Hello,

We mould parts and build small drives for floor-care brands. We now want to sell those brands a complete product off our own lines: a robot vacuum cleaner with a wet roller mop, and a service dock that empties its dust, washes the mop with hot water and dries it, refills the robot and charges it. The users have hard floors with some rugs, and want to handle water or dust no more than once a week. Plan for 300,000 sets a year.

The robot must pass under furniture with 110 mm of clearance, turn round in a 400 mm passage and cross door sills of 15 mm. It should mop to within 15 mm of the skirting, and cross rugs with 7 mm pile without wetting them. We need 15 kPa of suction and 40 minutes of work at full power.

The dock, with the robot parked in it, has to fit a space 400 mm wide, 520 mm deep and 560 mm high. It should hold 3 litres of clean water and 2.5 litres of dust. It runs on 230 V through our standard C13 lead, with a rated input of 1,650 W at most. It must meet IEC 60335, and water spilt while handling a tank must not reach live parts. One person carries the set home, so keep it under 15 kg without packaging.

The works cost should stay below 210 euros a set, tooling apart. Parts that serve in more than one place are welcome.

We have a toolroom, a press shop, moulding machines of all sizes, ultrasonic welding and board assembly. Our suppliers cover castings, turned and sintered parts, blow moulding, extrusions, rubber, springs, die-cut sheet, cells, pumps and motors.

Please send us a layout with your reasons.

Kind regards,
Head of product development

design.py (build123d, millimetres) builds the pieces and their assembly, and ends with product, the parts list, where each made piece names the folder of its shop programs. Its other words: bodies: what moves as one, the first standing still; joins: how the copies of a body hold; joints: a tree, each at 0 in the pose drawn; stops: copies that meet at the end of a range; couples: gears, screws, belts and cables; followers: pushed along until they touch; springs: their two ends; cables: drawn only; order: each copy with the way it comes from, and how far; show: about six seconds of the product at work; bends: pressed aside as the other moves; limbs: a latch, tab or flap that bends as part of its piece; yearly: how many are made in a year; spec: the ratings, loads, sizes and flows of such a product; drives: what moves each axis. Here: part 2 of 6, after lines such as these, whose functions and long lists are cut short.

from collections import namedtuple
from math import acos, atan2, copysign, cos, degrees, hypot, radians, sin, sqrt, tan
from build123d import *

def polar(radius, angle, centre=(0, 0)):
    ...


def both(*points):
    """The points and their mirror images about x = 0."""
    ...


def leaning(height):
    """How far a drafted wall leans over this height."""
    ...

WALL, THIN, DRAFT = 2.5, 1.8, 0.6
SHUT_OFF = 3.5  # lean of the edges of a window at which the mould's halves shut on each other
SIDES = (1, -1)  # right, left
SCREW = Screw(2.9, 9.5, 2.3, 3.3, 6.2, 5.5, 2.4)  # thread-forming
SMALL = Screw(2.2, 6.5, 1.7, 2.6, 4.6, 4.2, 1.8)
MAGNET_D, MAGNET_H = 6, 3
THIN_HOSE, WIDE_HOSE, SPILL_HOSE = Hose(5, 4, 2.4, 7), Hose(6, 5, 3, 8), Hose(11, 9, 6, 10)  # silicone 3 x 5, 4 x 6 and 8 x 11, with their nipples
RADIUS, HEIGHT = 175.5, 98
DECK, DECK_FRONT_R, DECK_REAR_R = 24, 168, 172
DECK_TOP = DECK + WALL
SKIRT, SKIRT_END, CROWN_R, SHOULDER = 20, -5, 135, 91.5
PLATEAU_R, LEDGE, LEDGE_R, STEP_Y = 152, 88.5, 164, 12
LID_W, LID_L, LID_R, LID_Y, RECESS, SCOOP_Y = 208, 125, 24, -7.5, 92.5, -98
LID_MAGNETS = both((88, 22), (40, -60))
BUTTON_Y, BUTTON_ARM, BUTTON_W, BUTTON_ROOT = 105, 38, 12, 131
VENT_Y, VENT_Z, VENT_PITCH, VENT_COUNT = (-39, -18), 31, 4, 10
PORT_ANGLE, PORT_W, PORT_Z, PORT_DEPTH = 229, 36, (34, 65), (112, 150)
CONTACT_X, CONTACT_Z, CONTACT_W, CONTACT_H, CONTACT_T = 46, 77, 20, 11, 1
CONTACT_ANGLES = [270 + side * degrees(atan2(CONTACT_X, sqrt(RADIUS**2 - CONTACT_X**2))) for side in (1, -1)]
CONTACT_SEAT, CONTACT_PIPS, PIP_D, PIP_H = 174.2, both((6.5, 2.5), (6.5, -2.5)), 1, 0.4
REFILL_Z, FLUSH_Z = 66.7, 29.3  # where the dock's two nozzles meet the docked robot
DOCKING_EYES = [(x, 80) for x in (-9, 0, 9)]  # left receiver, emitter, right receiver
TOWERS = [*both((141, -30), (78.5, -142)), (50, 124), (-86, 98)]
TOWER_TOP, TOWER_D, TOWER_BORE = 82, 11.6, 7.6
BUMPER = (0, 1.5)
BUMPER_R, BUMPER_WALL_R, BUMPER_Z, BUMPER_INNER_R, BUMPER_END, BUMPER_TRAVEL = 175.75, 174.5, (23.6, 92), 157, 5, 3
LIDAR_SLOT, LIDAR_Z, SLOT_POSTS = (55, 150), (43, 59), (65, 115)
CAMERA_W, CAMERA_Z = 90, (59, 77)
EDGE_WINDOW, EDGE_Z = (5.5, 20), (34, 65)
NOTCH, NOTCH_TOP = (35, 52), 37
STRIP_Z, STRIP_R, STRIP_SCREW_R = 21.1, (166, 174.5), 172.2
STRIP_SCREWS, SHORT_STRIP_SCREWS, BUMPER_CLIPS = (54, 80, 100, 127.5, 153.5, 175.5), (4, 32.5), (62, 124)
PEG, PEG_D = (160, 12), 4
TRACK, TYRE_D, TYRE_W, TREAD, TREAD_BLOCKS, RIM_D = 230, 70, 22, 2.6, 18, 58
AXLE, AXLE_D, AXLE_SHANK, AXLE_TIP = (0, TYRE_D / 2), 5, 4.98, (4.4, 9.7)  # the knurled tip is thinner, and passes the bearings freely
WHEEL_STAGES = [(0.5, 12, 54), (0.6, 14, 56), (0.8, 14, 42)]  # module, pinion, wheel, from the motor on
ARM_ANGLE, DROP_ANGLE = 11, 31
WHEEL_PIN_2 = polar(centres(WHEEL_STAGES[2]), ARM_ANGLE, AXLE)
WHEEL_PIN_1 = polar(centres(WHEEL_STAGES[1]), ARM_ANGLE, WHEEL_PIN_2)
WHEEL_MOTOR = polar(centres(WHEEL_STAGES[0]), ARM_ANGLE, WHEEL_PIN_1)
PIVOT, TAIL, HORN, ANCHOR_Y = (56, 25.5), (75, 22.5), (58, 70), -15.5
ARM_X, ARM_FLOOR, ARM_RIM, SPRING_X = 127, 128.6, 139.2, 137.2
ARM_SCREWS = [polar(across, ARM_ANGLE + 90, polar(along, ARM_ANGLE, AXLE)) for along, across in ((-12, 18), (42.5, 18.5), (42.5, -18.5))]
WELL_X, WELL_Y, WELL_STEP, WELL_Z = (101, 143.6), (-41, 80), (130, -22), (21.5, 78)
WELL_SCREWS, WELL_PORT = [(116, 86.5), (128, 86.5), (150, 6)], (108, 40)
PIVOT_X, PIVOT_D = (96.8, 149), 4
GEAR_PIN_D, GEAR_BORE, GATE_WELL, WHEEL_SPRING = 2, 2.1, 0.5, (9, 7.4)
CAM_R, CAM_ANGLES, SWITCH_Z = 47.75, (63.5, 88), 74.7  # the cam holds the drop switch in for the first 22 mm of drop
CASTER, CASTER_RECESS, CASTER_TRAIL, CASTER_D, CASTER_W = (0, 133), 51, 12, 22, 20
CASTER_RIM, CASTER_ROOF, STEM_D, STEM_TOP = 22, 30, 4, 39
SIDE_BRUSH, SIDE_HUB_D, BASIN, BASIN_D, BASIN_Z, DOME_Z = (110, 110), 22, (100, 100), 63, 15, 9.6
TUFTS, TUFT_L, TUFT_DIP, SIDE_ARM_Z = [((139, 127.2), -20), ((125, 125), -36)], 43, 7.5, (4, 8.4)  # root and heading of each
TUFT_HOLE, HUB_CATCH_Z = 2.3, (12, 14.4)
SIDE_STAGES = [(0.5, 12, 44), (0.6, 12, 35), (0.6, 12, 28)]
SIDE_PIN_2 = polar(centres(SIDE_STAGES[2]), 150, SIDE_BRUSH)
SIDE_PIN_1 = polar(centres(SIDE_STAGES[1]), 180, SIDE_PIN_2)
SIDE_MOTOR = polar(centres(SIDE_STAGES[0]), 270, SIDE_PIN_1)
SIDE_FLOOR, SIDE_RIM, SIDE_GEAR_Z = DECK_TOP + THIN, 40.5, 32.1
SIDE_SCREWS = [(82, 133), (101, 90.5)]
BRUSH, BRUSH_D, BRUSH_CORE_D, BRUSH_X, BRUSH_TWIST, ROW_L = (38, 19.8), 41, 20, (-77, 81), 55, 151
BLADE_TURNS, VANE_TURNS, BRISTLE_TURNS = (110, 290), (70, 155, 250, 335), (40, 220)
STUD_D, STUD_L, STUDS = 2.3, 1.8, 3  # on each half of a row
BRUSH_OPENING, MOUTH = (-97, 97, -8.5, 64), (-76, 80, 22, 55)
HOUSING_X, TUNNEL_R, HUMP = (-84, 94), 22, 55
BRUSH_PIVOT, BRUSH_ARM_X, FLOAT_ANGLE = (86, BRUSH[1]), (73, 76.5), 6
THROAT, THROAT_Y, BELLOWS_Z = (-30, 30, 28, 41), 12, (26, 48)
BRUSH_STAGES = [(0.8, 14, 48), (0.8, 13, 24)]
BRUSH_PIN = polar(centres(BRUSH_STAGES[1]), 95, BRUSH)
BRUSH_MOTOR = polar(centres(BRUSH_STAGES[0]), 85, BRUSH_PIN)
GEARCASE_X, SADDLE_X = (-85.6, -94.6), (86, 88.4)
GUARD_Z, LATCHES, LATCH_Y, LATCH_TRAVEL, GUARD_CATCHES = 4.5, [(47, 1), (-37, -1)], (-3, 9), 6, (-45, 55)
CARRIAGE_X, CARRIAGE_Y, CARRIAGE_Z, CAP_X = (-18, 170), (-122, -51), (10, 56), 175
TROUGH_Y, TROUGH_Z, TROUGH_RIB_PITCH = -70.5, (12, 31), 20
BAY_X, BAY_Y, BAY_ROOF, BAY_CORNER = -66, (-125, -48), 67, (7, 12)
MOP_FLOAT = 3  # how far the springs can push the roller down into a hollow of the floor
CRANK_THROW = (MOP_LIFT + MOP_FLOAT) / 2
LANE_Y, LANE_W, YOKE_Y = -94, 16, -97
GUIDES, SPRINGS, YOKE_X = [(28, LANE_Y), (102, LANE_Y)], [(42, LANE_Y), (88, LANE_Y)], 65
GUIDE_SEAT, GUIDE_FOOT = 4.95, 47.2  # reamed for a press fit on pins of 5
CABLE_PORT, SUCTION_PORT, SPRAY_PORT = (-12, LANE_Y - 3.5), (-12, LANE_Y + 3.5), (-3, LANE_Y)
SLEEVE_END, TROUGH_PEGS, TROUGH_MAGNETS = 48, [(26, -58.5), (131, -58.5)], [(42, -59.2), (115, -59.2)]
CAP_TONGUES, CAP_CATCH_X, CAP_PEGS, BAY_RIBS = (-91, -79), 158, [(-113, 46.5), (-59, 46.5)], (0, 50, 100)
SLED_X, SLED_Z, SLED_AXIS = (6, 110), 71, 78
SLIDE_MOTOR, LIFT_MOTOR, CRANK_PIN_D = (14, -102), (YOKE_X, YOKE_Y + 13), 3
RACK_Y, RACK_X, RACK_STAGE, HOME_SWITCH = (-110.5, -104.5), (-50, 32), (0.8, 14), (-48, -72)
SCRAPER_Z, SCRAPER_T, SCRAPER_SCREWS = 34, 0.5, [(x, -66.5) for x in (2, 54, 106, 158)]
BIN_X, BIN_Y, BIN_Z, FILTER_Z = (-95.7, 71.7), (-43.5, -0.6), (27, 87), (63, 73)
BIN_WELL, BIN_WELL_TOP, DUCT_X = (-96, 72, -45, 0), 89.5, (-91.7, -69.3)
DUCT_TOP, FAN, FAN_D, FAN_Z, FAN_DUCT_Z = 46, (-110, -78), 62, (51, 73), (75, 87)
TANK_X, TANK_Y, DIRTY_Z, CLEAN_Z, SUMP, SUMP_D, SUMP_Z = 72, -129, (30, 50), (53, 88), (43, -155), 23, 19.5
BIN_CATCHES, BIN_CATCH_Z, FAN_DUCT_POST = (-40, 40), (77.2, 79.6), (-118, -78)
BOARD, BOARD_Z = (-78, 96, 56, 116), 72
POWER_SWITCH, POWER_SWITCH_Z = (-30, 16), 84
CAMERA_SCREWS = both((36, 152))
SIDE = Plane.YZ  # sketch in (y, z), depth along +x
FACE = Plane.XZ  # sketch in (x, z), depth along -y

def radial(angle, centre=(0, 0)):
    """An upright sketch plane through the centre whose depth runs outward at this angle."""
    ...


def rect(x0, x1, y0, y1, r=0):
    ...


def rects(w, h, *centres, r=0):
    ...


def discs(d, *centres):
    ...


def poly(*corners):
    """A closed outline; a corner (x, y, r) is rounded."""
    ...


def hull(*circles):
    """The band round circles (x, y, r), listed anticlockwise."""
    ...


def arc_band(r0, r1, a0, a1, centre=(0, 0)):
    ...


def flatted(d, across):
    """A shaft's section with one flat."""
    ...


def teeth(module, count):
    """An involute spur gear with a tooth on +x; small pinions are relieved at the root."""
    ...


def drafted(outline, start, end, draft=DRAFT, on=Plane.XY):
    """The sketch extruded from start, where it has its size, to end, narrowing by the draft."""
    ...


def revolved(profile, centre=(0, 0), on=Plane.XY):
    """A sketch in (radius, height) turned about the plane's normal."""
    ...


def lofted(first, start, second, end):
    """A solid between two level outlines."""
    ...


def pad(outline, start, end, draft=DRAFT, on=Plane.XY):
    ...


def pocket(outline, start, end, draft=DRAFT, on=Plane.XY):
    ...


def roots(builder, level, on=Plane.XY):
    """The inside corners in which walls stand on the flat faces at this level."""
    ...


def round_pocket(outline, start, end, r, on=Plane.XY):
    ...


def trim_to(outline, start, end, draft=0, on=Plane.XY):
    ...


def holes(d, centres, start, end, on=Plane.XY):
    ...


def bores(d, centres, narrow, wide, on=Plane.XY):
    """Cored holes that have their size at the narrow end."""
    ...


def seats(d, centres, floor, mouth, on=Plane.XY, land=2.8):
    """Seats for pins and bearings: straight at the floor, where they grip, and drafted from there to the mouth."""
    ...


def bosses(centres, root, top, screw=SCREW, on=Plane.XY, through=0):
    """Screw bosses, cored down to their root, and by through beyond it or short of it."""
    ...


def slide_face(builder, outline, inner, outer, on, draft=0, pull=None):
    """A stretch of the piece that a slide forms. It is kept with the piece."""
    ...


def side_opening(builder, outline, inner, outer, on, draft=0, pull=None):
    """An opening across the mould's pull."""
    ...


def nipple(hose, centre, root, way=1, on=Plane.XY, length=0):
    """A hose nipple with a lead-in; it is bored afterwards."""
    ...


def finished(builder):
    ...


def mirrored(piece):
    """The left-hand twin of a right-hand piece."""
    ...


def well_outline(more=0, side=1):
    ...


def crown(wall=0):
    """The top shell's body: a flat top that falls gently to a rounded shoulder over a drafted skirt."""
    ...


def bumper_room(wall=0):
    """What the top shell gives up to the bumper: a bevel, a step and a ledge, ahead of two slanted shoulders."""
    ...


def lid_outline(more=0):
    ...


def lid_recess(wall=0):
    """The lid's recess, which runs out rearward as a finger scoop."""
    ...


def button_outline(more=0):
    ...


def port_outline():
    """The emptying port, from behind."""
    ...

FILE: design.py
def make_top_shell():
    vents = rects(VENT_Y[1] - VENT_Y[0], 1.6, *[(sum(VENT_Y) / 2, VENT_Z + VENT_PITCH * k) for k in range(VENT_COUNT)], r=0.6)
    with BuildPart() as p:
        add(crown())
        add(bumper_room(), mode=Mode.SUBTRACT)
        cheeks = drafted(rect(-200, 200, SKIRT_END - WALL, 14) - discs(2 * (LEDGE_R - WALL)), HEIGHT, DECK_TOP + 0.5)
        add(crown(WALL).cut(bumper_room(WALL), lid_recess(WALL), *cheeks), mode=Mode.SUBTRACT)
        add(lid_recess(), mode=Mode.SUBTRACT)
        pocket(rect(-200, 200, SKIRT_END, 200) - discs(2 * LEDGE_R), HEIGHT, 0, DRAFT)
        # notches for the mop and the dirty tank
        side_opening(p, rect(BAY_Y[0] + 0.3, BAY_Y[1] - 0.8, SKIRT, BAY_ROOF + 0.7), 115, 180, SIDE, DRAFT)
        side_opening(p, rect(-TANK_X - 1.5, TANK_X + 1.5, SKIRT, DIRTY_Z[1] + 2.3), 150, 180, FACE, DRAFT)
        # bin opening, power switch, button, magnet seats, bosses
        pocket(rect(BIN_WELL[0], BIN_WELL[1], BIN_WELL[2], BIN_WELL[3], 3), RECESS - WALL, RECESS, 0)
        pocket(rects(9, 4.6, POWER_SWITCH, r=1), RECESS - WALL, RECESS, 0)
        pocket(button_outline(0.2), HEIGHT - WALL, HEIGHT, 0)
        pad(discs(MAGNET_D + 3.4, *LID_MAGNETS), RECESS - WALL, RECESS - MAGNET_H - 1.5, 0)
        holes(MAGNET_D + 0.05, LID_MAGNETS, RECESS, RECESS - MAGNET_H)
        shell = crown(1).cut(bumper_room(1))
        posts = drafted(discs(SCREW.boss + 0.2, *TOWERS), HEIGHT, TOWER_TOP) + drafted(discs(SCREW.boss, *CAMERA_SCREWS), LEDGE - 1, CAMERA_Z[1])
        posts += drafted(rects(THIN, 24, FAN_DUCT_POST), HEIGHT, FAN_DUCT_Z[1] + THIN)  # holds the fan duct down on its gasket
        add([s for post in posts for s in (post & shell).solids()])
        holes(SCREW.pilot, TOWERS, TOWER_TOP, 92)
        holes(SCREW.pilot, CAMERA_SCREWS, CAMERA_Z[1], LEDGE - WALL)
        # vents, emptying port, refill hole, docking eyes, contact seats
        side_opening(p, vents + rect(SKIRT_END + 1.5, 11, *EDGE_Z, 1), 160, 180, SIDE)
        side_opening(p, vents, -168, -180, SIDE)
        foot, root = DECK_TOP + 0.5, lambda z: SKIRT_END + leaning(HEIGHT - z)
        cheek_rim = poly((root(SKIRT), SKIRT), (24, SKIRT), (24, LEDGE - WALL), (12.5, LEDGE - WALL), (12.5, foot), (root(foot), foot))
        for side in SIDES:  # the cheeks' feet and upright ends
            slide_face(p, cheek_rim, side * (LEDGE_R - 1.3), side * 180, SIDE)
        side_opening(p, port_outline(), *PORT_DEPTH, FACE, DRAFT)
        side_opening(p, discs(11, (0, REFILL_Z)) + discs(5.2, *DOCKING_EYES), 171, 180, radial(270))
        for angle in CONTACT_ANGLES:
            side_opening(p, rects(CONTACT_W + 0.4, CONTACT_H + 0.4, (0, CONTACT_Z), r=1.5), CONTACT_SEAT, 180, radial(angle), pull=(0, -1, 0))
            side_opening(p, discs(3, (0, CONTACT_Z)), 171, 180, radial(angle), pull=(0, -1, 0))
    return finished(p)


def make_bin_lid():
    with BuildPart() as p:
        pad(lid_outline(), RECESS, HEIGHT, 1)
        fillet(p.edges().group_by(Axis.Z)[-1], 1.6)
        pocket(lid_outline(-2), RECESS, HEIGHT - WALL, 1)
        pad(discs(MAGNET_D + 3.4, *LID_MAGNETS), HEIGHT - WALL, RECESS, 0)
        holes(MAGNET_D + 0.05, LID_MAGNETS, RECESS, RECESS + MAGNET_H)
        pad(rects(1.3, LID_L - 12, *both((25, LID_Y), (70, LID_Y))), HEIGHT - WALL, RECESS + 0.5, 0)
    return finished(p)


def make_button():
    under = HEIGHT - WALL
    with BuildPart() as p:
        pad(button_outline(2.5), under - 1.2, under, 0)
        pad(rect(-5, 5, BUTTON_Y, BUTTON_ROOT + 2), under - 1.2, under, 0)  # the tongue that it springs on
        pad(rect(-18, 18, BUTTON_ROOT + 1, BUTTON_ROOT + 5.5, 1), under, under - 3, 0)
        pad(button_outline(), under, HEIGHT, 0)
        fillet(p.edges().group_by(Axis.Z)[-1], 0.6)
        pocket(button_outline(-1.5), under - 1.2, HEIGHT - 1.6, 0)
        pad(discs(3.4, (0, BUTTON_Y)), HEIGHT - 1.6, BOARD_Z + 7.2)
    return finished(p)


def bumper_section():
    z0, z1 = BUMPER_Z
    top_r = BUMPER_WALL_R - (z1 - z0 - 6) * tan(radians(DRAFT))
    return poly((BUMPER_WALL_R - 2.3, z0), (BUMPER_R, z0), (BUMPER_R - 0.1, z0 + 4), (BUMPER_WALL_R, z0 + 6), (top_r, z1, 3.5),
                (BUMPER_INNER_R, z1, 1), (BUMPER_INNER_R - 0.1, LEDGE + 0.3), (BUMPER_INNER_R + 2, LEDGE + 0.3),
                (BUMPER_INNER_R + 2.1, z1 - 2.3), (top_r - 2.3, z1 - 2.3, 1.2))


def edge_window_outline(less=0):
    """The edge sensor's window, from the right."""
    rear, front = (polar(BUMPER_WALL_R, angle, BUMPER)[1] for angle in EDGE_WINDOW)
    return rect(rear + less, front - less, EDGE_Z[0] + less, EDGE_Z[1] - less, 1.5)


def strip_screws(angles):
    return [polar(STRIP_SCREW_R, a, BUMPER) for a in angles]


def bumper_plan():
    """All that lies ahead of the bumper's two ends."""
    return poly((-200, 200), (-200, BUMPER_END), (-169, BUMPER_END), (-150, 19), (150, 19), (169, BUMPER_END), (200, BUMPER_END), (200, 200))


def brush_arch():
    half, foot = BUMPER_R * sin(radians(NOTCH[1] - NOTCH[0]) / 2), BUMPER_Z[0] - 3
    return drafted(poly((-half - 3, foot), (half + 3, foot), (half - 11, NOTCH_TOP, 5), (11 - half, NOTCH_TOP, 5)), 160, 180, 0, radial(sum(NOTCH) / 2, BUMPER))[0]


def make_bumper():
    z0, z1 = BUMPER_Z
    screws = strip_screws(STRIP_SCREWS + SHORT_STRIP_SCREWS)
    with BuildPart() as p:
        add(revolved(bumper_section(), BUMPER))
        ribs = drafted(discs(4, *strip_screws(STRIP_SCREWS + SHORT_STRIP_SCREWS)), z0, z1 - 2.2, -DRAFT)
        within = drafted(discs(2 * BUMPER_WALL_R - 1, BUMPER), z0, z1)[0]
        add([s for rib in ribs for s in (rib & within).solids()])
        holes(SMALL.pilot, screws, z0, z0 + 8)
        for angle in BUMPER_CLIPS:
            pad(arc_band(BUMPER_WALL_R - 2.3, BUMPER_R, angle - 1.1, angle + 1.1, BUMPER), z0, STRIP_Z - 0.4, 0)
        trim_to(bumper_plan(), z0 - 4, z1 + 1, DRAFT)
        ends = Plane((0, BUMPER_END, z0 - 4), (1, 0, 0), (0, *polar(1, 180 - DRAFT)))  # a slide forms them, above the gate
        slide_face(p, rect(167.5, 179.5, 4, 4 + z1 - z0) + rect(-179.5, -167.5, 7.2, 4 + z1 - z0), 0, 1, ends, pull=(0, -1, 0))
        add(brush_arch(), mode=Mode.SUBTRACT)
        # lidar slot with its two posts, camera window and edge sensor window
        face = radial(90, BUMPER)
        across = lambda angle: -BUMPER_WALL_R * cos(radians(angle))
        slot = rect(across(LIDAR_SLOT[0]), across(LIDAR_SLOT[1]), *LIDAR_Z, 1.5) - rects(2.4, 30, *[(across(a), sum(LIDAR_Z) / 2) for a in SLOT_POSTS])
        side_opening(p, slot + rect(-CAMERA_W / 2, CAMERA_W / 2, CAMERA_Z[0] - 3, CAMERA_Z[1], 2), 80, 180, face)
        side_opening(p, edge_window_outline(), 158, 180, SIDE)
    return finished(p)


def strip(angles, screws, side):
    """A length of the black strip under the bumper, with the peg that keeps it in the chassis."""
    z0, z1 = STRIP_Z, BUMPER_Z[0]
    with BuildPart() as p:
        pad(arc_band(*STRIP_R, *angles, BUMPER), z0, z1, 0)
        pad(rects(14, 8, (side * (PEG[0] + 3), PEG[1]), r=2), z0, z1, 0)
        pad(discs(PEG_D, (side * PEG[0], PEG[1])), z1, DECK_TOP, 0)
        holes(SMALL.d + 0.1, strip_screws(screws), z0, z1)
        for angle in BUMPER_CLIPS:
            pocket(arc_band(BUMPER_WALL_R - 2.6, 180, angle - 1.2, angle + 1.2, BUMPER), z0, z1, 0)
    return finished(p)


def make_bumper_strip():
    return strip((NOTCH[1] + 0.5, 178), STRIP_SCREWS, -1)


def make_short_bumper_strip():
    return strip((2, NOTCH[0] - 1), SHORT_STRIP_SCREWS, 1)


def pane(radius, angle, outline, depths, on, centre=(0, 0)):
    """A curved pane that fills the opening at this angle of the bumper. It is built facing +y."""
    with BuildPart() as p:
        pad(discs(2 * radius) - discs(2 * (radius - 1.6)), 0, HEIGHT, 0)
        trim_to(outline, *depths, 0, Plane(Rot(0, 0, 90 - angle) * Pos(*centre).inverse() * on.location))
    return p.part


def make_camera_window():
    return pane(BUMPER_WALL_R - 1.2 + BUMPER[1], 90, rect(-CAMERA_W / 2 + 0.03, CAMERA_W / 2 - 0.03, CAMERA_Z[0], CAMERA_Z[1] - 0.03, 2), (150, 180), radial(90))


def make_edge_window():
    return pane(BUMPER_WALL_R - 1, sum(EDGE_WINDOW) / 2, edge_window_outline(0.03), (150, 180), SIDE, centre=BUMPER)


# ---------------------------------------------------------------- gears
def cluster_gear(wheel, pinion, face, length):
    """A wheel and the next stage's pinion in one, with a thrust hub at z = 0."""
    root = wheel[0] * (wheel[2] - 2.5)
    with BuildPart() as p:
        pad(teeth(wheel[0], wheel[2]), 0.3, 0.3 + face, 0)
        pad(teeth(pinion[0], pinion[1]), 0.3 + face, length, 0)
        pad(discs(7), 0, 0.3, 0)
        pocket(discs(root - 3.2) - discs(7), 0.3, face - 1.5, 0)
        pocket(discs(pinion[0] * (pinion[1] - 2.5) - 0.7), length, length - GATE_WELL, 0)  # the gate lies sunk, clear of the face that runs
        holes(GEAR_BORE, [(0, 0)], 0, length)
    return p.part


def make_wheel_gear_1():
    return cluster_gear(WHEEL_STAGES[0], WHEEL_STAGES[1], 4, 10.2)


def make_wheel_gear_2():
    return cluster_gear(WHEEL_STAGES[1], WHEEL_STAGES[2], 4, 10.2)


def make_side_gear_1():
    return cluster_gear(SIDE_STAGES[0], SIDE_STAGES[1], 3.2, 7.5)


def make_side_gear_2():
    return cluster_gear(SIDE_STAGES[1], SIDE_STAGES[2], 3.2, 7.5)


def make_brush_gear():
    return cluster_gear(BRUSH_STAGES[0], BRUSH_STAGES[1], 3.5, 8.6)


def pinion(module, count, face, bore):
    with BuildPart() as p:
        pad(teeth(module, count), 0, face, 0)
        pocket(bore, 0, face, 0)
    return p.part


def make_motor_pinion():
    return pinion(*WHEEL_STAGES[0][:2], 4.4, discs(1.94))


def make_brush_pinion():
    return pinion(*BRUSH_STAGES[0][:2], 3.8, discs(3.11))


def make_slide_pinion():
    return pinion(*RACK_STAGE, 6, flatted(2.92, 2.46))


def make_axle_gear():
    module, _, count = WHEEL_STAGES[2]
    with BuildPart() as p:
        pad(teeth(module, count), 1.9, 6.4, 0)
        pocket(discs(module * (count - 2.5) - 4.4), 6.4, 4, 0)
        pad(discs(9), 4, 8, 0)
        pad(discs(9), 0.6, 1.9, 0)
        pad(discs(6.8), 0, 0.6, 0)
        holes(AXLE_D - 0.06, [(0, 0)], 0, 8)
    return p.part


def output_gear(stage, face, shaft, journal, taper, square, length):
    """A last wheel with its hollow shaft, which ends in a square."""
    with BuildPart() as p:
        pad(teeth(stage[0], stage[2]), 0, face, 0)
        pad(discs(shaft + 2), face, face + 0.3, 0)
        pad(discs(shaft), face, journal, taper)
        pad(rects(square, square, (0, 0), r=0.8), journal, length)
        chamfer(p.edges().group_by(Axis.Z)[-1], 0.3)
        bores(2.4, [(0, 0)], length, 0)
    return p.part

def make_side_output_gear():
    """With a barb on two flats, which the side brush snaps over."""
    low, high = (SIDE_GEAR_Z - z for z in HUB_CATCH_Z[::-1])
    with BuildPart() as p:
        add(output_gear(SIDE_STAGES[2], 3.4, 7, 16, DRAFT, 5, 25))
        for way in (1, -1):
            pad(poly((way * 2.3, 16), (way * 2.85, 16), (way * 2.85, high - 1.4), (way * 2.3, high)), -1, 1, 0, FACE)
            side_opening(p, poly((way * 2.49, 16), (way * 6, 16), (way * 6, low + 0.5), (way * 2.85, low + 0.5), (way * 2.49, low)), -1.2, 4, FACE)
    return finished(p)


def make_brush_output_gear():
    return output_gear(BRUSH_STAGES[1], 4, 8, 10, 0, 5.6, 15)


# ---------------------------------------------------------------- drive wheels
def arm_outline(less=0):
    return hull((*AXLE, 20.2 - less), (*WHEEL_PIN_2, 20.2 - less), (*WHEEL_MOTOR, 14 - less), (*WHEEL_PIN_2, 20.2 - less))


def wheel_motor_screws():
    return [polar(way * 8.5, ARM_ANGLE + 90, WHEEL_MOTOR) for way in (1, -1)]


def make_right_wheel_arm():
    """Swing arm and gearcase in one, with a horn for the spring, a cam for the drop switch and a tail that stops the drop."""
    finger = ARM_RIM - 4
    with BuildPart() as p:
        pad(arm_outline(), ARM_RIM, ARM_X, on=SIDE)
        pad(discs(SMALL.boss, *ARM_SCREWS), ARM_RIM, ARM_X, on=SIDE)
        pad(discs(9, PIVOT), ARM_RIM, WELL_X[0] + 0.4, on=SIDE)
        pad(rects(THIN, 7, (PIVOT[0] - 2.8, PIVOT[1] + 5.5), (PIVOT[0] + 2.8, PIVOT[1] + 5.5)), ARM_RIM, ARM_X, on=SIDE)
        pad(hull((*PIVOT, 2.4), (*TAIL, 2)), ARM_RIM, ARM_X + 0.5, on=SIDE)
        pad(hull((HORN[0] - 1, HORN[1] - 13, 5.5), (*HORN, 1.8)), ARM_RIM, finger, on=SIDE)
        lead_in = poly(*[polar(CAM_R + r, CAM_ANGLES[0] + a, PIVOT) for r, a in ((-1.5, -0.6), (1, -0.6), (1, 5.4))])
        pad(arc_band(CAM_R - 3, CAM_R, *CAM_ANGLES, PIVOT) - lead_in, ARM_RIM, finger, on=SIDE)
        round_pocket(arm_outline(THIN), ARM_RIM, ARM_FLOOR, 0.8, SIDE)
        # axle bearings, gear pins, motor
        pad(discs(15, AXLE), ARM_X, 114, on=SIDE)
        seats(10.92, [AXLE], 122, ARM_FLOOR, SIDE)
        seats(10.92, [AXLE], 119, 114, SIDE)
        pocket(discs(9.4, AXLE), 122, 119, 2, SIDE)
        pad(discs(5, WHEEL_PIN_1, WHEEL_PIN_2), ARM_X, ARM_X - 1.6, 0, SIDE)
        holes(GEAR_PIN_D - 0.02, [WHEEL_PIN_1, WHEEL_PIN_2], ARM_FLOOR, ARM_X - 0.5, SIDE)
        holes(7.2, [WHEEL_MOTOR], ARM_X, ARM_FLOOR, SIDE)
        holes(2.3, wheel_motor_screws(), ARM_X, ARM_FLOOR, SIDE)
        pocket(discs(SMALL.pilot + 0.1, *ARM_SCREWS), ARM_RIM, ARM_FLOOR, 0.8, SIDE)
        holes(4.2, [PIVOT], WELL_X[0], WELL_X[0] + 3.2, SIDE)
        bores(4.2, [PIVOT], WELL_X[0] + 3.2, ARM_RIM, SIDE)
    return finished(p)


def make_left_wheel_arm():
    return mirrored(make_right_wheel_arm())


def make_right_arm_cover():
    top = ARM_RIM + THIN
    with BuildPart() as p:
        pad(arm_outline() + discs(SMALL.boss + 0.6, *ARM_SCREWS) + hull((*PIVOT, 4.5), (PIVOT[0], PIVOT[1] + 9, 4.5)), ARM_RIM, top, 0, SIDE)
        pad(discs(8, PIVOT), top, WELL_X[1] - 0.4, 2, SIDE)
        pad(discs(5, WHEEL_PIN_1, WHEEL_PIN_2), top, top + 1, 0, SIDE)
        holes(GEAR_PIN_D + 0.04, [WHEEL_PIN_1, WHEEL_PIN_2], ARM_RIM, top - 0.2, SIDE)
        holes(SMALL.clear, ARM_SCREWS, ARM_RIM, top, SIDE)
        seats(4.2, [PIVOT], WELL_X[1] - 0.4, ARM_RIM, SIDE)
    return finished(p)


def make_left_arm_cover():
    return mirrored(make_right_arm_cover())


def anchor_window(side=1):
    """The way down through the roof to the tongue of the spring's anchor."""
    return drafted(rect(side * (SPRING_X - 1.1), side * (SPRING_X + 1.1), ANCHOR_Y - 4.8, ANCHOR_Y - 1.8), HORN[1] - 2.5, WELL_Z[1] + 2, -SHUT_OFF)[0]


def make_right_wheel_housing():
    rim, roof = WELL_Z
    with BuildPart() as p:
        pad(well_outline(2), rim, roof + 2)
        fillet(p.edges().sort_by_distance((WELL_STEP[0] + 2, WELL_STEP[1] - 2, (rim + roof) / 2))[0], 1)
        pad(rect(WELL_SCREWS[0][0] - 5, WELL_SCREWS[1][0] + 5, WELL_Y[1] - 4, WELL_SCREWS[0][1] + 4.5, 3)
            + hull((143, WELL_SCREWS[2][1], 4.5), (*WELL_SCREWS[2], 4.5)), rim, DECK, 0)
        round_pocket(well_outline(), rim, roof, 1)
        holes(SCREW.clear, WELL_SCREWS, rim, DECK)
        # a flange that bears under the deck behind and inside the tyre, and a boss for each end of the pivot pin
        pad(poly((WELL_X[0] - 6, 0), (WELL_X[0] - 6, WELL_Y[0] - 4.6), (WELL_STEP[0] + 1, WELL_Y[0] - 4.6), (WELL_STEP[0] + 1, WELL_Y[0] - 1),
                 (WELL_X[0] - 1, WELL_Y[0] - 1), (WELL_X[0] - 1, 0)), rim, DECK, 0)
        boss = poly((PIVOT[0] - 4, rim), (PIVOT[0] + 4, rim), (PIVOT[0] + 3.9, PIVOT[1] + 4, 3.5), (PIVOT[0] - 3.9, PIVOT[1] + 4, 3.5))
        pad(boss, PIVOT_X[0], WELL_X[0] - 1, 0, SIDE)
        pad(boss, WELL_X[1] + 1, PIVOT_X[1], 0, SIDE)
        # stops for the arm, spring anchor, seat of the drop switch, cable hole
        pad(rects(5, 2.2, (ARM_X + 3, WHEEL_PIN_2[0])), roof, WHEEL_PIN_2[1] + 20.2)
        pad(rect(ARM_X + 1.5, ARM_X + 5, 73.2, WELL_Y[1] + 0.8), roof, 34.6)
        add(anchor_window() & drafted(rect(0, 200, -100, ANCHOR_Y - 2), roof, roof + 2, 0)[0], mode=Mode.SUBTRACT)
        add(lofted(rects(3.3, 3.95, (SPRING_X, ANCHOR_Y - 0.18)), HORN[1] - 4.5, rects(3.6, 4, (SPRING_X, ANCHOR_Y)), roof))
        pad(rect(SPRING_X - 1.1, SPRING_X + 1.1, ANCHOR_Y - 4.8, ANCHOR_Y - 1.5), HORN[1] - 4.5, HORN[1] - 2.5, 0)
        pad(rects(9.6, 16.6, (SPRING_X, HORN[0]), r=1.5), roof + 2, SWITCH_Z + 8.3)
        pocket(rects(6, 13, (SPRING_X, HORN[0])), SWITCH_Z + 6.5, roof, -DRAFT)
        holes(3, [(SPRING_X, HORN[0])], roof, SWITCH_Z + 8.3)
        holes(8, [WELL_PORT], roof, roof + 2)
        side_opening(p, discs(PIVOT_D - 0.04, PIVOT), WELL_X[1] - 0.3, PIVOT_X[1] + 1, SIDE)
        side_opening(p, discs(PIVOT_D + 0.04, PIVOT), WELL_X[0] + 0.3, PIVOT_X[0] - 1, SIDE)
    return finished(p)


def make_left_wheel_housing():
    return mirrored(make_right_wheel_housing())


def make_wheel_hub():
    with BuildPart() as p:
        pad(discs(RIM_D), TYRE_W, 0)
        pocket(discs(RIM_D - 4), TYRE_W, 2.2)
        pad(discs(10), 2.2, 9.4)
        pad(discs(6.8), 9.4, 9.9, 0)
        with BuildSketch(mode=Mode.PRIVATE) as spokes, PolarLocations(RIM_D / 4 + 1.4, 6):
            Rectangle(RIM_D / 2 - 5.4, 1.5)
        pad(spokes.sketch, 2.2, 8)
        seats(AXLE_TIP[0] - 0.06, [(0, 0)], 0, 10, land=7.5)
    return p.part


def make_tyre():
    pitch, outer, inner = 360 / TREAD_BLOCKS, TYRE_D / 2, TYRE_D / 2 - TREAD
    with BuildPart() as p:
        for shift, edge in ((0, 0), (pitch / 2, TYRE_W)):
            block = ((inner, -0.33), (outer, -0.27), (outer, 0), (outer, 0.27), (inner, 0.33))
            pad(poly(*[polar(r, shift + pitch * (k + part)) for k in range(TREAD_BLOCKS) for r, part in block]), TYRE_W / 2, edge)
        pocket(discs(RIM_D), TYRE_W, 0)
    return p.part


def headed_pin(d, length, tip=None):
    """tip: diameter and length of a thinner end."""
    r = (tip[0] if tip else d) / 2
    step = [(r, tip[1] - length), (d / 2, tip[1] - length + 0.5)] if tip else []
    with BuildPart() as p:
        add(revolved(poly((0, -length), (r - 0.4, -length), (r, -length + 0.4), *step, (d / 2, 0), (0.7 * d, 0), (0.7 * d, 1.5, 0.4), (0, 1.5))))
    return p.part


def make_wheel_axle():
    return headed_pin(AXLE_SHANK, 30.5, AXLE_TIP)


def make_pivot_pin():
    return headed_pin(PIVOT_D, 52)


# ---------------------------------------------------------------- caster
def make_caster_stem():
    return headed_pin(STEM_D, 18)


def caster_bowl(wall=0):
    rows = [(CASTER_RIM + wall, 0, 24), (16.5, 1, 22.6), (11 + wall / 2, 4.5, 18.6), (7 + wall, 10, 12.6)]  # height, trail, radius
    return Solid.make_loft([Wire.make_circle(r - wall, Plane((0, -back, z))) for z, back, r in rows])


def caster_slot(more=0):
    return rects(CASTER_W + 1 + 2 * more, CASTER_D + 1.4 + 2 * more, (0, -CASTER_TRAIL), r=3 + more)


def make_caster_fork():
    with BuildPart() as p:
        add(caster_bowl())
        add(caster_bowl(2), mode=Mode.SUBTRACT)
        inside = drafted(caster_slot(2.2), 6, 16) + drafted(discs(9), 6, 21)
        add([s for body in inside for s in (body & caster_bowl(0.8)).solids()])
        pad(discs(8.7), 20, CASTER_ROOF - 0.2)
        pad(arc_band(22.2, 24, 80, 100), CASTER_RIM, CASTER_RIM + 1.5, 0)  # takes the gate, away from the face that bears on the chassis
        pocket(caster_slot(0), 6, 20)
        pocket((caster_slot(-0.15) + rect(-9, 9, -30, -15)) - discs(9.4), 6, 24, 0)
        holes(STEM_D - 0.06, [(0, 0)], CASTER_ROOF - 7.5, CASTER_ROOF)
        bores(STEM_D - 0.06, [(0, 0)], CASTER_ROOF - 7.5, 0)
        for way in (1, -1):
            side_opening(p, discs(2.96, (-CASTER_TRAIL, CASTER_D / 2)), way * 10, way * 25, SIDE)
    return finished(p)


def make_caster_roller():
    half, r = CASTER_W / 2, CASTER_D / 2
    with BuildSketch() as section:
        with BuildLine():
            Polyline((r - 2, half), (0, half), (0, -half), (r - 2, -half))
            ThreePointArc((r - 2, -half), (r, 0), (r - 2, half))
        make_face()
    with BuildPart() as p:
        add(revolved(section.sketch))
        for way in (1, -1):
            pocket(discs(14.8), way * half, way * 1)
            pad(discs(7), way * 1, way * half, 1)
            seats(3.2, [(0, 0)], 0, way * half, land=3.5)
    return p.part


# ---------------------------------------------------------------- side brush
def side_case_outline(less=0):
    return hull((*SIDE_MOTOR, 10.4 - less), (*SIDE_BRUSH, 11.7 - less), (*SIDE_PIN_2, 13.8 - less), (*SIDE_PIN_1, 13.8 - less))


def side_case_ears():
    return hull((*SIDE_SCREWS[0], 3.6), (SIDE_SCREWS[0][0] + 1, SIDE_SCREWS[0][1] - 6, 4.5)) + hull((*SIDE_SCREWS[1], 3.6), (SIDE_SCREWS[1][0] - 2, SIDE_SCREWS[1][1] + 6, 4.5))


def side_motor_screws():
    return [polar(way * 6, 0, SIDE_MOTOR) for way in (1, -1)]


def make_side_gearcase():
    with BuildPart() as p:
        pad(side_case_outline(), SIDE_RIM, DECK_TOP)
        pad(side_case_ears(), SIDE_RIM, SIDE_RIM - THIN, 0)
        round_pocket(side_case_outline(1.6), SIDE_RIM, SIDE_FLOOR, 0.8)
        pad(discs(11.5, SIDE_BRUSH), DECK_TOP, 16.3)
        pocket(discs(7.2, SIDE_BRUSH), SIDE_FLOOR, 16)
        pad(discs(4.4, SIDE_PIN_1), SIDE_FLOOR, 32.6)
        holes(GEAR_PIN_D - 0.02, [SIDE_PIN_1, SIDE_PIN_2], DECK_TOP, 33)
        holes(SCREW.clear, SIDE_SCREWS, SIDE_RIM - THIN, SIDE_RIM)
    return finished(p)


def make_side_gearcase_lid():
    top = SIDE_RIM + THIN
    with BuildPart() as p:
        pad(side_case_outline() + side_case_ears(), SIDE_RIM, top, 0)
        pad(discs(4.4, SIDE_PIN_2), SIDE_RIM, 36.2)
        pad(discs(4.4, SIDE_PIN_1, SIDE_PIN_2), top, top + 1.6, 0)
        holes(GEAR_PIN_D - 0.02, [SIDE_PIN_1, SIDE_PIN_2], 36, top + 0.3)
        holes(7.2, [SIDE_MOTOR], SIDE_RIM, top)
        holes(2.3, side_motor_screws(), SIDE_RIM, top)
        holes(SCREW.clear, SIDE_SCREWS, SIDE_RIM, top)
    return finished(p)


def tuft_plane(root, heading):
    return Plane((*root, sum(SIDE_ARM_Z) / 2 + 0.4), (*polar(1, heading + 90), 0), (*polar(cos(radians(TUFT_DIP)), heading), -sin(radians(TUFT_DIP))))


def side_brush_moulding():
    (low, high), r, top = SIDE_ARM_Z, SIDE_HUB_D / 2, 16
    spine = [(108, 116, 3.4), (116.5, 125.5, 3.1), (127, 129, 2.8), (141, 126.5, 2.6)]
    with BuildPart() as p:
        add(revolved(poly((0, 3.6), (r - 0.6, 3.6, 4), (r, high), (r - 0.15, top), (0, top)), SIDE_BRUSH))
        pad(hull(*spine[:2]) + hull(*spine[1:3]) + hull(*spine[2:]) + hull((120.5, 127.4, 2.6), (127, 123.6, 2.6)), high, low, 1)
        add(revolved(poly((4.6, 6), (r - 2.4, 6, 2.5), (r - 2.1, top), (4.3, top)), SIDE_BRUSH), mode=Mode.SUBTRACT)
        pocket(discs(7, SIDE_BRUSH) - discs(5.8, SIDE_BRUSH), 3.5, 3.9, 0)
        # a slit socket, with a window for each barb of the shaft
        pocket(rects(5.08, 5.08, SIDE_BRUSH, r=0.8) + rects(1.2, 10, SIDE_BRUSH), top, 6.5)
        for way in (1, -1):
            side_opening(p, rect(SIDE_BRUSH[1] - 1.2, SIDE_BRUSH[1] + 1.2, HUB_CATCH_Z[0] - 0.2, HUB_CATCH_Z[1]), SIDE_BRUSH[0] + way * 2, SIDE_BRUSH[0] + way * 12, SIDE)
    return finished(p)


def make_side_brush_hub():
    with BuildPart() as p:
        add(side_brush_moulding())
        for root, heading in TUFTS:
            holes(TUFT_HOLE, [(0, 0)], 0, 8, tuft_plane(root, heading))
    return p.part


def make_side_tuft():
    with BuildPart() as p:
        add(revolved(poly((0, 0), (TUFT_HOLE / 2 + 0.04, 0), (TUFT_HOLE / 2 + 0.04, 6), (1.9, TUFT_L), (0, TUFT_L))))
        pocket(rects(0.3, 6, (-0.7, 0), (0.7, 0)), TUFT_L, TUFT_L - 14, 0)
    return p.part


# ---------------------------------------------------------------- main brush
def row_studs():
    """Radial planes at the core's surface, where a row is pegged into it."""
    steps = [(k + 0.5) / STUDS for k in range(STUDS)]
    return [Plane((*polar(BRUSH_CORE_D / 2, a := BRUSH_TWIST * (0.5 - s)), way * ROW_L / 2 * s), z_dir=(*polar(1, a), 0)) for s in steps for way in (1, -1)]


def core_holes():
    return [Plane(Rot(0, 0, turn) * stud.location) for turn in BLADE_TURNS + VANE_TURNS + BRISTLE_TURNS for stud in row_studs()]


def v_row(section):
    """A section swept along both halves of the brush, twisting back from the middle, with its studs."""
    arm = Solid.extrude_linear_with_rotation(Rot(0, 0, BRUSH_TWIST / 2) * section.face(), (0, 0, 0), (0, 0, ROW_L / 2), -BRUSH_TWIST)
    return [arm, arm.mirror(Plane.XY), *[Solid.make_cylinder(STUD_D / 2, STUD_L + 0.5, stud.offset(-STUD_L)) for stud in row_studs()]]


def row_section(root, tip, radius):
    foot = BRUSH_CORE_D / 2 - 0.5
    return poly((foot, -root / 2), (radius, -tip / 2), (radius, tip / 2), (foot, root / 2)) - discs(BRUSH_CORE_D)


def row_bed(level):
    """What lies between a row's twisted middle and this level behind it."""
    section, longer = poly((7.5, 0), (-7.5, -15), (37, -15), (22, 0)), 1.6
    arm = Solid.extrude_linear_with_rotation(Rot(0, 0, BRUSH_TWIST / 2) * section.face(), (0, 0, 0), (0, 0, longer * ROW_L / 2), -longer * BRUSH_TWIST)
    arm &= drafted(rect(-50, 50, level, 50), 0, ROW_L, 0)[0]
    return arm + arm.mirror(Plane.XY)


def make_brush_blade():
    with BuildPart() as p:
        add(v_row(row_section(3, 1.4, BRUSH_D / 2 - 0.7)))
    return p.part


def make_brush_vane():
    with BuildPart() as p:
        add(v_row(row_section(3, 2.4, 15.5)))
    return p.part


def make_bristle_row():
    half, count = ROW_L / 2, 17
    with BuildPart() as p:
        add(v_row(row_section(3.4, 3.4, 12)))
        for way in (1, -1):
            steps = [(k + 0.6) / (count + 0.2) for k in range(count)]
            add([Solid.make_cone(1.1, 1.9, BRUSH_D / 2 - 11.1, Plane((*polar(11, a := BRUSH_TWIST * (0.5 - s)), way * half * s), z_dir=(*polar(1, a), 0))) for s in steps])
    return p.part


def brush_tube():
    half = (BRUSH_X[1] - BRUSH_X[0]) / 2
    with BuildPart() as p:
        pad(discs(BRUSH_CORE_D) - discs(BRUSH_CORE_D - 4), -half, half, 0)
    return p.part


def make_brush_core():
    with BuildPart() as p:
        add(brush_tube())
        add([Solid.make_cylinder(STUD_D / 2 + 0.05, 4, hole.offset(-3)) for hole in core_holes()], mode=Mode.SUBTRACT)
    return p.part


def brush_plug():
    with BuildPart() as p:
        pad(flatted(26, 25.3), -2, 0, 0)  # the flat takes the gate, clear of the guard
        pad(discs(BRUSH_CORE_D - 4.04), 0, 8)
        pocket(discs(BRUSH_CORE_D - 7), 8, 0)
        pad(discs(10.4), 0, 8)
    return p.part


def make_brush_drive_plug():
    """Its socket flares both ways from a short waist, so that the brush can be tilted 5 degrees out of its saddle and drawn off the drive."""
    waist = rects(5.8, 5.8, (0, 0), r=0.8)
    with BuildPart() as p:
        add(brush_plug())
        pocket(waist, -0.6, 0.8, 0)
        pocket(waist, -0.6, -2, -6)
        pocket(waist, 0.8, 2.8, -5)
        pocket(rects(6.15, 6.15, (0, 0), r=0.975), 2.8, 8, -DRAFT)
    return p.part


def make_brush_idle_plug():
    with BuildPart() as p:
        add(brush_plug())
        holes(2.95, [(0, 0)], -2, 8)
    return p.part


def make_brush_idle_cap():
    with BuildPart() as p:
        pad(discs(22), 0, 1.5, 0)
        pad(discs(11.5), 1.5, 7.6)
        holes(6.94, [(0, 0)], 0, 3.2)
        holes(5, [(0, 0)], 3.2, 6)
    return p.part


def tunnel(radius, x0, x1, way):
    """The upper (way 1) or lower half of the brush's tunnel, with drafted ends."""
    ends = drafted(rect(x0, x1, BRUSH[0] - 30, BRUSH[0] + 30), BRUSH[1], BRUSH[1] + way * 30)[0]
    return ends & drafted(discs(2 * radius, BRUSH), x0 - 1, x1 + 1, 0, SIDE)[0]


def make_brush_housing():
    (x0, x1), split, front = HOUSING_X, BRUSH[1], BRUSH[0] + TUNNEL_R + 2
    with BuildPart() as p:
        add(tunnel(TUNNEL_R + 2, x0, x1, 1))
        pad(rect(THROAT[0] - 2, THROAT[1] + 2, THROAT_Y + 0.5, 32), split, THROAT[3] + 2)
        pad(rect(THROAT[0] - 5, THROAT[1] + 5, THROAT_Y, THROAT_Y + 2.2), split, BELLOWS_Z[1] - 0.7)
        # pivot arms, catches for the guard, keepers for its latches
        for side in (1, -1):
            pad(hull((front - 2, split, 3), (*BRUSH_PIVOT, 3)) - rect(0, front + 0.4, 0, split), side * BRUSH_ARM_X[0], side * BRUSH_ARM_X[1], 0, SIDE)
            pad(discs(4, BRUSH_PIVOT), side * BRUSH_ARM_X[1], side * (BRUSH_ARM_X[1] + 3.6), 0, SIDE)
        pad(rects(6, 3.4, *[(x, front - 0.3) for x in GUARD_CATCHES]), split + 2.1, split + 0.1, 25)
        for x, way in LATCHES:
            add(lofted(rect(x + way * 4, x + way * 6.1, 9.7, 13.45), GUARD_Z + 2.3, rect(x + way * 4.2, x + way * 6.3, 9.5, 13.65), split))
            pad(rect(x + way * 4.2, x + way * 6.3, 9.5, 16), split, split + 3, 0)
            pad(rect(x - way * 1.8, x + way * 4.5, 9.6, 13.55), GUARD_Z + 2.3, GUARD_Z + 4.3, 0)
        add(tunnel(TUNNEL_R, x0 + 2, x1 - 2, 1), mode=Mode.SUBTRACT)
        # saddle for the idle cap, comb, seat of the gearcase
        add(tunnel(TUNNEL_R + 0.5, *SADDLE_X, 1) & drafted(rect(*SADDLE_X, 0, 80), split + 24, split)[0])
        holes(11.6, [BRUSH], SADDLE_X[0] - 0.4, SADDLE_X[1] + 0.4, SIDE)
        pad(rects(1.4, 4, *[(x, BRUSH[0]) for x in range(-68, 76, 10)]), split + TUNNEL_R + 0.5, split + BRUSH_D / 2 + 0.3, 0)
        holes(19.2, [BRUSH], x0 - 1, x0 + 3, SIDE)
        pocket(rect(x0 - 1, x0 + 3, BRUSH_PIN[0] - 2.8, BRUSH_PIN[0] + 2.8), split, BRUSH_PIN[1] + 2.7)
        side_opening(p, rect(*THROAT, 1.5), -31, -THROAT_Y + 1, FACE, DRAFT)
        # slides form the gearcase's window and the keepers' hooks
        slide_face(p, rect(BRUSH[0] - 11, BRUSH[0] + 11, split, BRUSH_PIN[1] + 3.2), x0 + 1, x0 - 1, SIDE)
        for x, way in LATCHES:
            gap = poly((x - way * 2.2, GUARD_Z + 2.3), (x + way * 4, GUARD_Z + 2.3), (x + way * 4.2, split), (x - way * 2.2, split))
            slide_face(p, gap & rect(-200, 200, GUARD_Z + 4.3, split), -13.9, -THROAT_Y + 1, FACE)
    return finished(p)


def gearcase_outline(less=0):
    return hull((*BRUSH, 12.6 - less), (*BRUSH_PIN, 22.2 - less), (*BRUSH_MOTOR, 14.5 - less), (*BRUSH_PIN, 22.2 - less))


def brush_motor_screws():
    return [polar(way * 8, 0, BRUSH_MOTOR) for way in (1, -1)]


def make_brush_gearcase():
    (floor, rim), back = GEARCASE_X, HOUSING_X[0]
    with BuildPart() as p:
        pad(gearcase_outline(), rim, back, on=SIDE)
        round_pocket(gearcase_outline(1.6), rim, floor, 0.8, SIDE)
        pad(discs(19, BRUSH), back, back + 4.7, on=SIDE)
        pad(rect(BRUSH_PIN[0] - 2.5, BRUSH_PIN[0] + 2.5, BRUSH[1] + 8.5, BRUSH_PIN[1] + 2.5), back, back + 2, 0, SIDE)  # keys it to the housing
        seats(15.92, [BRUSH], back + 3.4, floor, SIDE, land=2)
        pocket(discs(13, BRUSH), back, back + 5, 2, SIDE)
        holes(GEAR_PIN_D - 0.02, [BRUSH_PIN], floor, back + 0.6, SIDE)
        holes(7.2, [BRUSH_MOTOR], floor, back, SIDE)
        holes(2.8, brush_motor_screws(), floor, back, SIDE)
    return finished(p)


def make_brush_gear_cover():
    rim = GEARCASE_X[1]
    with BuildPart() as p:
        pad(gearcase_outline(), rim, rim - 1.6, 0, SIDE)
        holes(GEAR_PIN_D - 0.02, [BRUSH_PIN], rim, rim - 1, SIDE)
    return finished(p)


def make_brush_guard():
    (x0, x1), split, floor, rear, front = HOUSING_X, BRUSH[1], GUARD_Z + 2, -7, BRUSH[0] + TUNNEL_R + 2
    section = poly((13.8, GUARD_Z), (MOUTH[3] + 2, GUARD_Z), (front - 0.2, 11, 3), (front, split), (14, split))
    room = poly((16.2, floor, 1), (MOUTH[3] + 1, floor), (front - 2.2, 11.8), (front - 2, split), (16, split))
    with BuildPart() as p:
        add(drafted(section, x0 - 1, x1 + 1, 0, SIDE)[0] & drafted(rect(x0, x1 + 0.2, 0, 70), GUARD_Z, split)[0])
        pad(rect(BRUSH_OPENING[0] + 1, BRUSH_OPENING[1] - 1, rear, MOUTH[3] + 1.5, 1.5), GUARD_Z, floor, 0)
        fillet(roots(p, floor).filter_by(Axis.X).sort_by(Axis.Y)[0], 1)
        add(drafted(room, x0, x1, 0, SIDE)[0] & drafted(rect(x0 + 2, x1 - 2, 0, 70), split, 0)[0], mode=Mode.SUBTRACT)
        pocket(poly((MOUTH[0], MOUTH[2]), (MOUTH[1], MOUTH[2]), (MOUTH[1], MOUTH[3], 8), (MOUTH[0], MOUTH[3], 8)), GUARD_Z, floor + 1, 0)
        pad(rect(*SADDLE_X, 15.5, front - 6), floor, split)
        holes(11.6, [BRUSH], SADDLE_X[0] - 0.4, SADDLE_X[1] + 0.4, SIDE)
        holes(19.2, [BRUSH], x0 - 1, x0 + 3, SIDE)
        # skids and pads on the underside
        for x in (x0, x1 - 9):
            pad(poly((20, GUARD_Z), (26, 2.2, 8), (44, 2.2, 8), (52, GUARD_Z)), x - 2, x + 3, 0, SIDE)
        pad(rects(16, 12, (5, 2), (-63, 2), (73, 2), r=1), GUARD_Z, GUARD_Z - 1, 10)
        pad(discs(3.4, (MOUTH[0] + 5, MOUTH[3] + 4.4), (MOUTH[1] + 1, MOUTH[3] + 4.4)), 10.4, GUARD_Z + 1.5, 2)
        # latch channel, and tabs that hook on the housing's catches
        pad(rect(-58, 68, LATCH_Y[0] - 2, LATCH_Y[0] - 0.2) + rects(THIN, 13, *[(x - way * 23, 2.5) for x, way in LATCHES], *[(x + way * 12, 2.5) for x, way in LATCHES]), floor, 11.2)
        for x, way in LATCHES:
            pocket(rects(24, 15, (x + way * 1, 3), r=1), GUARD_Z, GUARD_Z + 0.6, 0)
            pocket(rect(x + way * 3.05, x - way * (3.05 + LATCH_TRAVEL), LATCH_Y[0] + 0.8, LATCH_Y[1] - 0.8), GUARD_Z, floor, 0)
        pad(rects(11, 2.8, *[(x, front + 0.2) for x in GUARD_CATCHES]), split, split - 5)
        pad(rects(10.4, 1.3, *[(x, front + 0.8) for x in GUARD_CATCHES]), split, split + 4.4)
        side_opening(p, rects(6.6, 2.3, *[(x, split + 1.2) for x in GUARD_CATCHES]), -front - 0.1, -front - 3, FACE)
    return finished(p)


def make_guard_latch():
    floor = GUARD_Z + 2.1
    with BuildPart() as p:
        pad(rect(-7, 7, LATCH_Y[0], LATCH_Y[1], 1), 11, floor)
        pad(rect(-3, 3, LATCH_Y[1] - 1, 13.4, 0.8), 11, floor + 2.3, 0)
        pad(rect(-3, 3, LATCH_Y[0] + 1, LATCH_Y[1] - 1, 1), floor, floor - 3, 0)
        pocket(rect(-5.2, 5.2, LATCH_Y[0] + THIN, LATCH_Y[1] - THIN, 0.5), 11, floor + 1.5, 0)
        pocket(rect(-1.3, 1.3, LATCH_Y[0] + 2.8, LATCH_Y[1] - 2.8), floor + 1.5, floor - 1.4, 0)
    return p.part


def make_latch_cover():
    with BuildPart() as p:
        pad(rect(-58, 68, LATCH_Y[0] - 2, LATCH_Y[1], 1), 11.2, 12.7, 0)
    return p.part


def make_guard_lip():
    with BuildPart() as p:
        pad(rect(MOUTH[0], MOUTH[1], MOUTH[2] - 2.2, MOUTH[2] - 0.2), 0, GUARD_Z, 0)
    return p.part


def make_inlet_bellows():
    x0, x1, z0, z1 = THROAT
    with BuildPart() as p:
        pad(rect(x0 - 2.5, x1 + 2.5, z0 - 1.5, z1 + 3.5, 3), -3.2, -BIN_Y[1] + 1.1, 2, FACE)
        pad(rect(x0 - 8, x1 + 8, DECK + 1, BELLOWS_Z[1] + 5, 3), -3.1, -5, 0, FACE)
        pad(rect(x0 - 2.5, x1 + 2.5, z0 - 1.5, z1 + 3.5, 3), -5, -THROAT_Y - 0.8, 2, FACE)
        pocket(rect(x0, x1, z0 + 0.5, z1 + 1, 1.5), -THROAT_Y - 1, 4, 0, FACE)
    return p.part


# ---------------------------------------------------------------- mop
def hood_section(less=0):
    (y0, y1), (z0, z1), lean = CARRIAGE_Y, CARRIAGE_Z, 0.5
    return poly((y0 + less, z0 - less), (y1 - less, z0 - less), (y1 - less - lean, z1 - less, 3.2 - less), (y0 + less + lean, z1 - less, 9 - less))


def hood_end(less=0):
    """All that lies within the hood's drafted inner end, whose rear corner is cut off."""
    x, (dx, dy) = CARRIAGE_X[0] + less, BAY_CORNER
    corner = CARRIAGE_Y[0] + dy + less / 4
    return drafted(poly((x, -40), (x, corner), (x + 2 * dx, corner - 2 * dy), (200, corner - 2 * dy), (200, -40)), CARRIAGE_Z[0] - 3, 60)[0]


def hood_body(less=0):
    return drafted(hood_section(less), CARRIAGE_X[0] - 1, CARRIAGE_X[1] + less, 0, SIDE)[0] & hood_end(less)


def magnet_posts(root):
    """Hollow posts, from the carriage's ceiling or the trough's floor, whose magnets meet at the trough's rim."""
    rim = TROUGH_Z[1]
    seat = rim + copysign(MAGNET_H, root - rim)
    pad(discs(MAGNET_D + 3, *TROUGH_MAGNETS), root, rim)
    holes(MAGNET_D + 0.05, TROUGH_MAGNETS, rim, seat)
    pocket(discs(4.6, *TROUGH_MAGNETS), seat, root)


def cap_catch():
    """A ridge under the carriage's ceiling with a ramp on each side: the cap pushes on and pulls off with about 30 N."""
    ceiling, half = CARRIAGE_Z[1] - 2, 2.3
    return poly((CAP_CATCH_X - half, ceiling), (CAP_CATCH_X - half + 1.4, ceiling - 1.4), (CAP_CATCH_X + half - 1.4, ceiling - 1.4), (CAP_CATCH_X + half, ceiling))


def carriage_moulding():
    top, ceiling, (x0, x1) = CARRIAGE_Z[1], CARRIAGE_Z[1] - 2, CARRIAGE_X
    yoke_z = SLED_AXIS - CRANK_THROW + MOP_FLOAT + CRANK_PIN_D / 2
    with BuildPart() as p:
        add(hood_body())
        add(hood_body(2), mode=Mode.SUBTRACT)
        pocket(rect(x0 + 2.2, 200, TROUGH_Y, -40), CARRIAGE_Z[0] - 1, TROUGH_Z[1] + 0.1)
        # sockets for guide pins and trough, bosses for the scraper, catches for the end cap
        pad(discs(8.6, *GUIDES), ceiling, GUIDE_FOOT)
        bores(4, GUIDES, GUIDE_FOOT, top)
        pad(rects(3.2, 3.4, *[(x, CARRIAGE_Y[1] - 3.2) for x, _ in TROUGH_PEGS + TROUGH_MAGNETS]), ceiling, TROUGH_Z[1] + 0.8)
        pad(discs(7.8, *TROUGH_PEGS), ceiling, TROUGH_Z[1] + 0.5)
        pocket(discs(4.3, *TROUGH_PEGS), TROUGH_Z[1], ceiling)
        magnet_posts(ceiling)
        bosses(SCRAPER_SCREWS, ceiling, SCRAPER_Z, SMALL, through=-9)
        for y in CAP_TONGUES:
            pad(cap_catch(), -y - 2.5, -y + 2.5, 0, FACE)
        pad(rects(4, 8.6, *[(x1 - 2.5, y) for y, _ in CAP_PEGS]), ceiling + 0.3, CAP_PEGS[0][1] - 4.5)
        side_opening(p, discs(4.2, *CAP_PEGS), x1 - 5, x1, SIDE)
        slide_face(p, rect(CARRIAGE_Y[0] - 3, CARRIAGE_Y[1] + 3, CARRIAGE_Z[0], top + 1), x1, x1 + 1, SIDE)  # its open end
        # spring spigots, ports, and the lift yoke, whose blind end stops the crank at both dead centres
        pad(discs(5.6, *SPRINGS), top, top + 2, 0)
        pad(rects(27, 4, (YOKE_X, YOKE_Y)), top, yoke_z + 3.5)
        side_opening(p, rect(YOKE_X - 9, YOKE_X + CRANK_PIN_D / 2 + 0.05, top + THIN, yoke_z), -YOKE_Y - 2.5, -YOKE_Y + 2.5, FACE)
        nipple(THIN_HOSE, SPRAY_PORT, top)
        holes(2, [SPRAY_PORT], ceiling, top + THIN_HOSE.length)
        holes(5.4, [CABLE_PORT, SUCTION_PORT], ceiling, top)
    return finished(p)


def make_mop_carriage():
    with BuildPart() as p:
        add(carriage_moulding())
        holes(GUIDE_SEAT, GUIDES, GUIDE_FOOT - 0.1, CARRIAGE_Z[1])
    return p.part

def cap_outline():
    (y0, y1), top, inset = CARRIAGE_Y, CARRIAGE_Z[1], 2.5
    face = poly((y0 + inset, 12), (y0 + inset + 8, 2.5, 10), (TROUGH_Y - 8, 2.5, 12), (TROUGH_Y - 0.4, 14, 14), (TROUGH_Y - 0.4, TROUGH_Z[1] + 0.4),
                (y1 - inset, TROUGH_Z[1] + 0.4), (y1 - inset, top - inset, 1), (y0 + inset, top - inset, 6.5))
    return face - discs(2, (y0 + inset - 0.4, 17), (y1 - inset + 0.4, 36))
